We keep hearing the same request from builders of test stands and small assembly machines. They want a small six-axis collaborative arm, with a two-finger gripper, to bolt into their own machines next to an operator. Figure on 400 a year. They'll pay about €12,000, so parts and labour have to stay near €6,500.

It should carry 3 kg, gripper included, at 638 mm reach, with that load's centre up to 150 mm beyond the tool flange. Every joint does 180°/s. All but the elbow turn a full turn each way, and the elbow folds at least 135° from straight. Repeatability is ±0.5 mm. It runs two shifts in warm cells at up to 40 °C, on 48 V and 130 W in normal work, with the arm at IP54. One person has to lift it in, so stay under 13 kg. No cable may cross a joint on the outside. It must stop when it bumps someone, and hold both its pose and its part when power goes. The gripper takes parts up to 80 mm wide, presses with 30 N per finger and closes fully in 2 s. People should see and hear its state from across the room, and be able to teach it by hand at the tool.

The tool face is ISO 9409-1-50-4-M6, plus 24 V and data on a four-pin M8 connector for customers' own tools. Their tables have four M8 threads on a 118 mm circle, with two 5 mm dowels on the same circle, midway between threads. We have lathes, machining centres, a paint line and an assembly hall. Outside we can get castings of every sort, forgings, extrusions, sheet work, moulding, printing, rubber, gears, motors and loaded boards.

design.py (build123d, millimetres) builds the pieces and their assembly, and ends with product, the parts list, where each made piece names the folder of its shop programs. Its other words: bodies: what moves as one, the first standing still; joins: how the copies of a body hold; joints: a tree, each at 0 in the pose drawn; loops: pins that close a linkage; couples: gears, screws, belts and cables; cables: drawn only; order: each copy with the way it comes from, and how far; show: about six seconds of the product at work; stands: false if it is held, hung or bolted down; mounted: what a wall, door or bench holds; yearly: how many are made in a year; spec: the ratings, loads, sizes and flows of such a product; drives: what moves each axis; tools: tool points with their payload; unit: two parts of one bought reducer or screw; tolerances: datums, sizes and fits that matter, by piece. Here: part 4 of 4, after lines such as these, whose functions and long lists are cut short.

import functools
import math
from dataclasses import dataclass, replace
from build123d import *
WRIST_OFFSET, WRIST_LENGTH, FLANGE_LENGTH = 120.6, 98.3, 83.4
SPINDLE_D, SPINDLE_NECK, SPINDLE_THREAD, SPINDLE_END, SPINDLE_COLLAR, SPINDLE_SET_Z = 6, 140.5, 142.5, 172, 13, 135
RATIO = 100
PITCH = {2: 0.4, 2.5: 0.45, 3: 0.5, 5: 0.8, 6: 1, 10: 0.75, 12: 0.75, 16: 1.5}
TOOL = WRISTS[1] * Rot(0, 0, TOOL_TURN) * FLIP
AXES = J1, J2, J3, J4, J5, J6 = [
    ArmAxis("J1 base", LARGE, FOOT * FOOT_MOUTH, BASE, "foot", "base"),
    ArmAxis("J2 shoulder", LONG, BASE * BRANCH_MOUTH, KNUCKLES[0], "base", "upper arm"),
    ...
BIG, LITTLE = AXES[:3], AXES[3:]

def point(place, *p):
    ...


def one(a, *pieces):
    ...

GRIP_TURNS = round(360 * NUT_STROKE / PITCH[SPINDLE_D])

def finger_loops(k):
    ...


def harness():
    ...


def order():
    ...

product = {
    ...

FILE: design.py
    "loops": [*finger_loops(1), *finger_loops(2)],
    "couples": [
        *[{"follows": f"{a.name} rotor", "drive": a.name, "ratio": -RATIO, "between": one(a, "wave generator", "flexspline"), "unit": True} for a in AXES],
        {"follows": "nut", "drive": "grip", "ratio": -PITCH[SPINDLE_D] / 360, "between": ["Drive nut-1", "Gripper lead screw-1"]},
    ],
    "drives": [  # the gears' rated torque, and the peak to which the boards limit the current; at 70 % efficiency the motors give 52 and 147, or 17 and 49 N m
        # Through the gear a large brake holds 120 N m, 2.4 times the shoulder's worst load; a small one slips at 25 N m, under its gear's peak
        *[{"joint": a.name, "by": one(a, "motor stator", "motor rotor"), "rated": 52 if a in BIG else 10, "peak": 82 if a in BIG else 28,
           "speed": 180, "brake": True} for a in AXES],
        # 0.25 N m on the greased, self-locking screw is 400 N on the nut and 35 N on each finger, over 90 mm; the board limits it there
        {"joint": "grip", "by": ["Gripper motor-1", "Gripper motor shaft-1"], "rated": 0.25, "peak": 0.25, "speed": 2400},
    ],
    # The payload includes the gripper; its centre may lie up to 150 mm beyond the flange
    "tools": [{"on": "Tool flange housing-1", "at": point(TOOL, 0, 0, FLANGE_LENGTH), "payload_kg": 3}],
    # The controller gives the supply socket two fused 48 V rails. The power rail, 3 A as a rule and 12 A at peak, has its braking resistor always across it.
    # The safe rail, 2 A, alone feeds the brake coils and the gate drivers, and no motor can feed it back. The stop button opens it by two contacts,
    # so the torque goes and the brakes close whatever the firmware does; it also drops the power rail's contactor, which lies before the resistor.
    # The socket's four 14 A pins take power rail, return, safe rail and earth (to its shell); three of its five small ones take CANH, CANL and the screen.
    # The bus (red: power rail; black: return; grey: safe rail and CAN) runs from there through each drive's board, stem, slip ring and link socket to J6.
    # Its 1.5 mm2 leads lose 0.2 W a metre at 3 A and 3.4 at peak. The large slip rings bear 15 A; the small ones 10 A, for the wrist's peak of 9 A.
    # Each driver board makes 12, 5 and 3.3 V, 0.3 A; it feeds its motor (red leads) and its brake (blue lead: 0.6 A at most to lift, one joint after another,
    # then pulsed to 24 V), and reads both encoder rings with two chips on its underside. When the pulses or the safe rail stop, the coil's current
    # dies against a 60 V clamp, six times as fast as through a diode. J2's signal socket feeds the lamp board with 12 V.
    # J6's feeds the tool board with CAN and 48 V, fused at 1 A. That board ends the CAN line, reads the teach button, and gives the tool socket
    # 24 V, fused at 1 A, and an RS-485 port of its own. The outside loop takes these to the gripper board, which feeds motor (0.7 A) and Hall sensors.
    "cables": harness(),
    "order": order(),
    "show": [
        {"move": {J1.name: 45, J2.name: 30, J3.name: -10, J4.name: 20, J6.name: 60}, "seconds": 1},
        {"move": {"grip": 0.8 * GRIP_TURNS}, "seconds": 1.3},
        {"move": {J1.name: 10, J2.name: 0, J3.name: -45, J4.name: -15, J5.name: 60, J6.name: -20}, "seconds": 1},
        {"move": {J1.name: -50, J2.name: 30, J3.name: -10, J4.name: 20, J5.name: 0, J6.name: -120}, "seconds": 1.1},
        {"move": {"grip": 0}, "seconds": 1.3},
        {"move": {a.name: 0 for a in AXES}, "seconds": 1.1},
    ],
    "stands": False,
    "mounted": ["Foot-1"],
    # IP54 is the arm's rating; the gripper's linkage is open
    "spec": {"grams": 10000, "volts": 48, "watts": 130, "ip": 54,
             "mates": [["Tool flange housing-1", "PCD 50"], ["Foot-1", "PCD 118"]]},
}
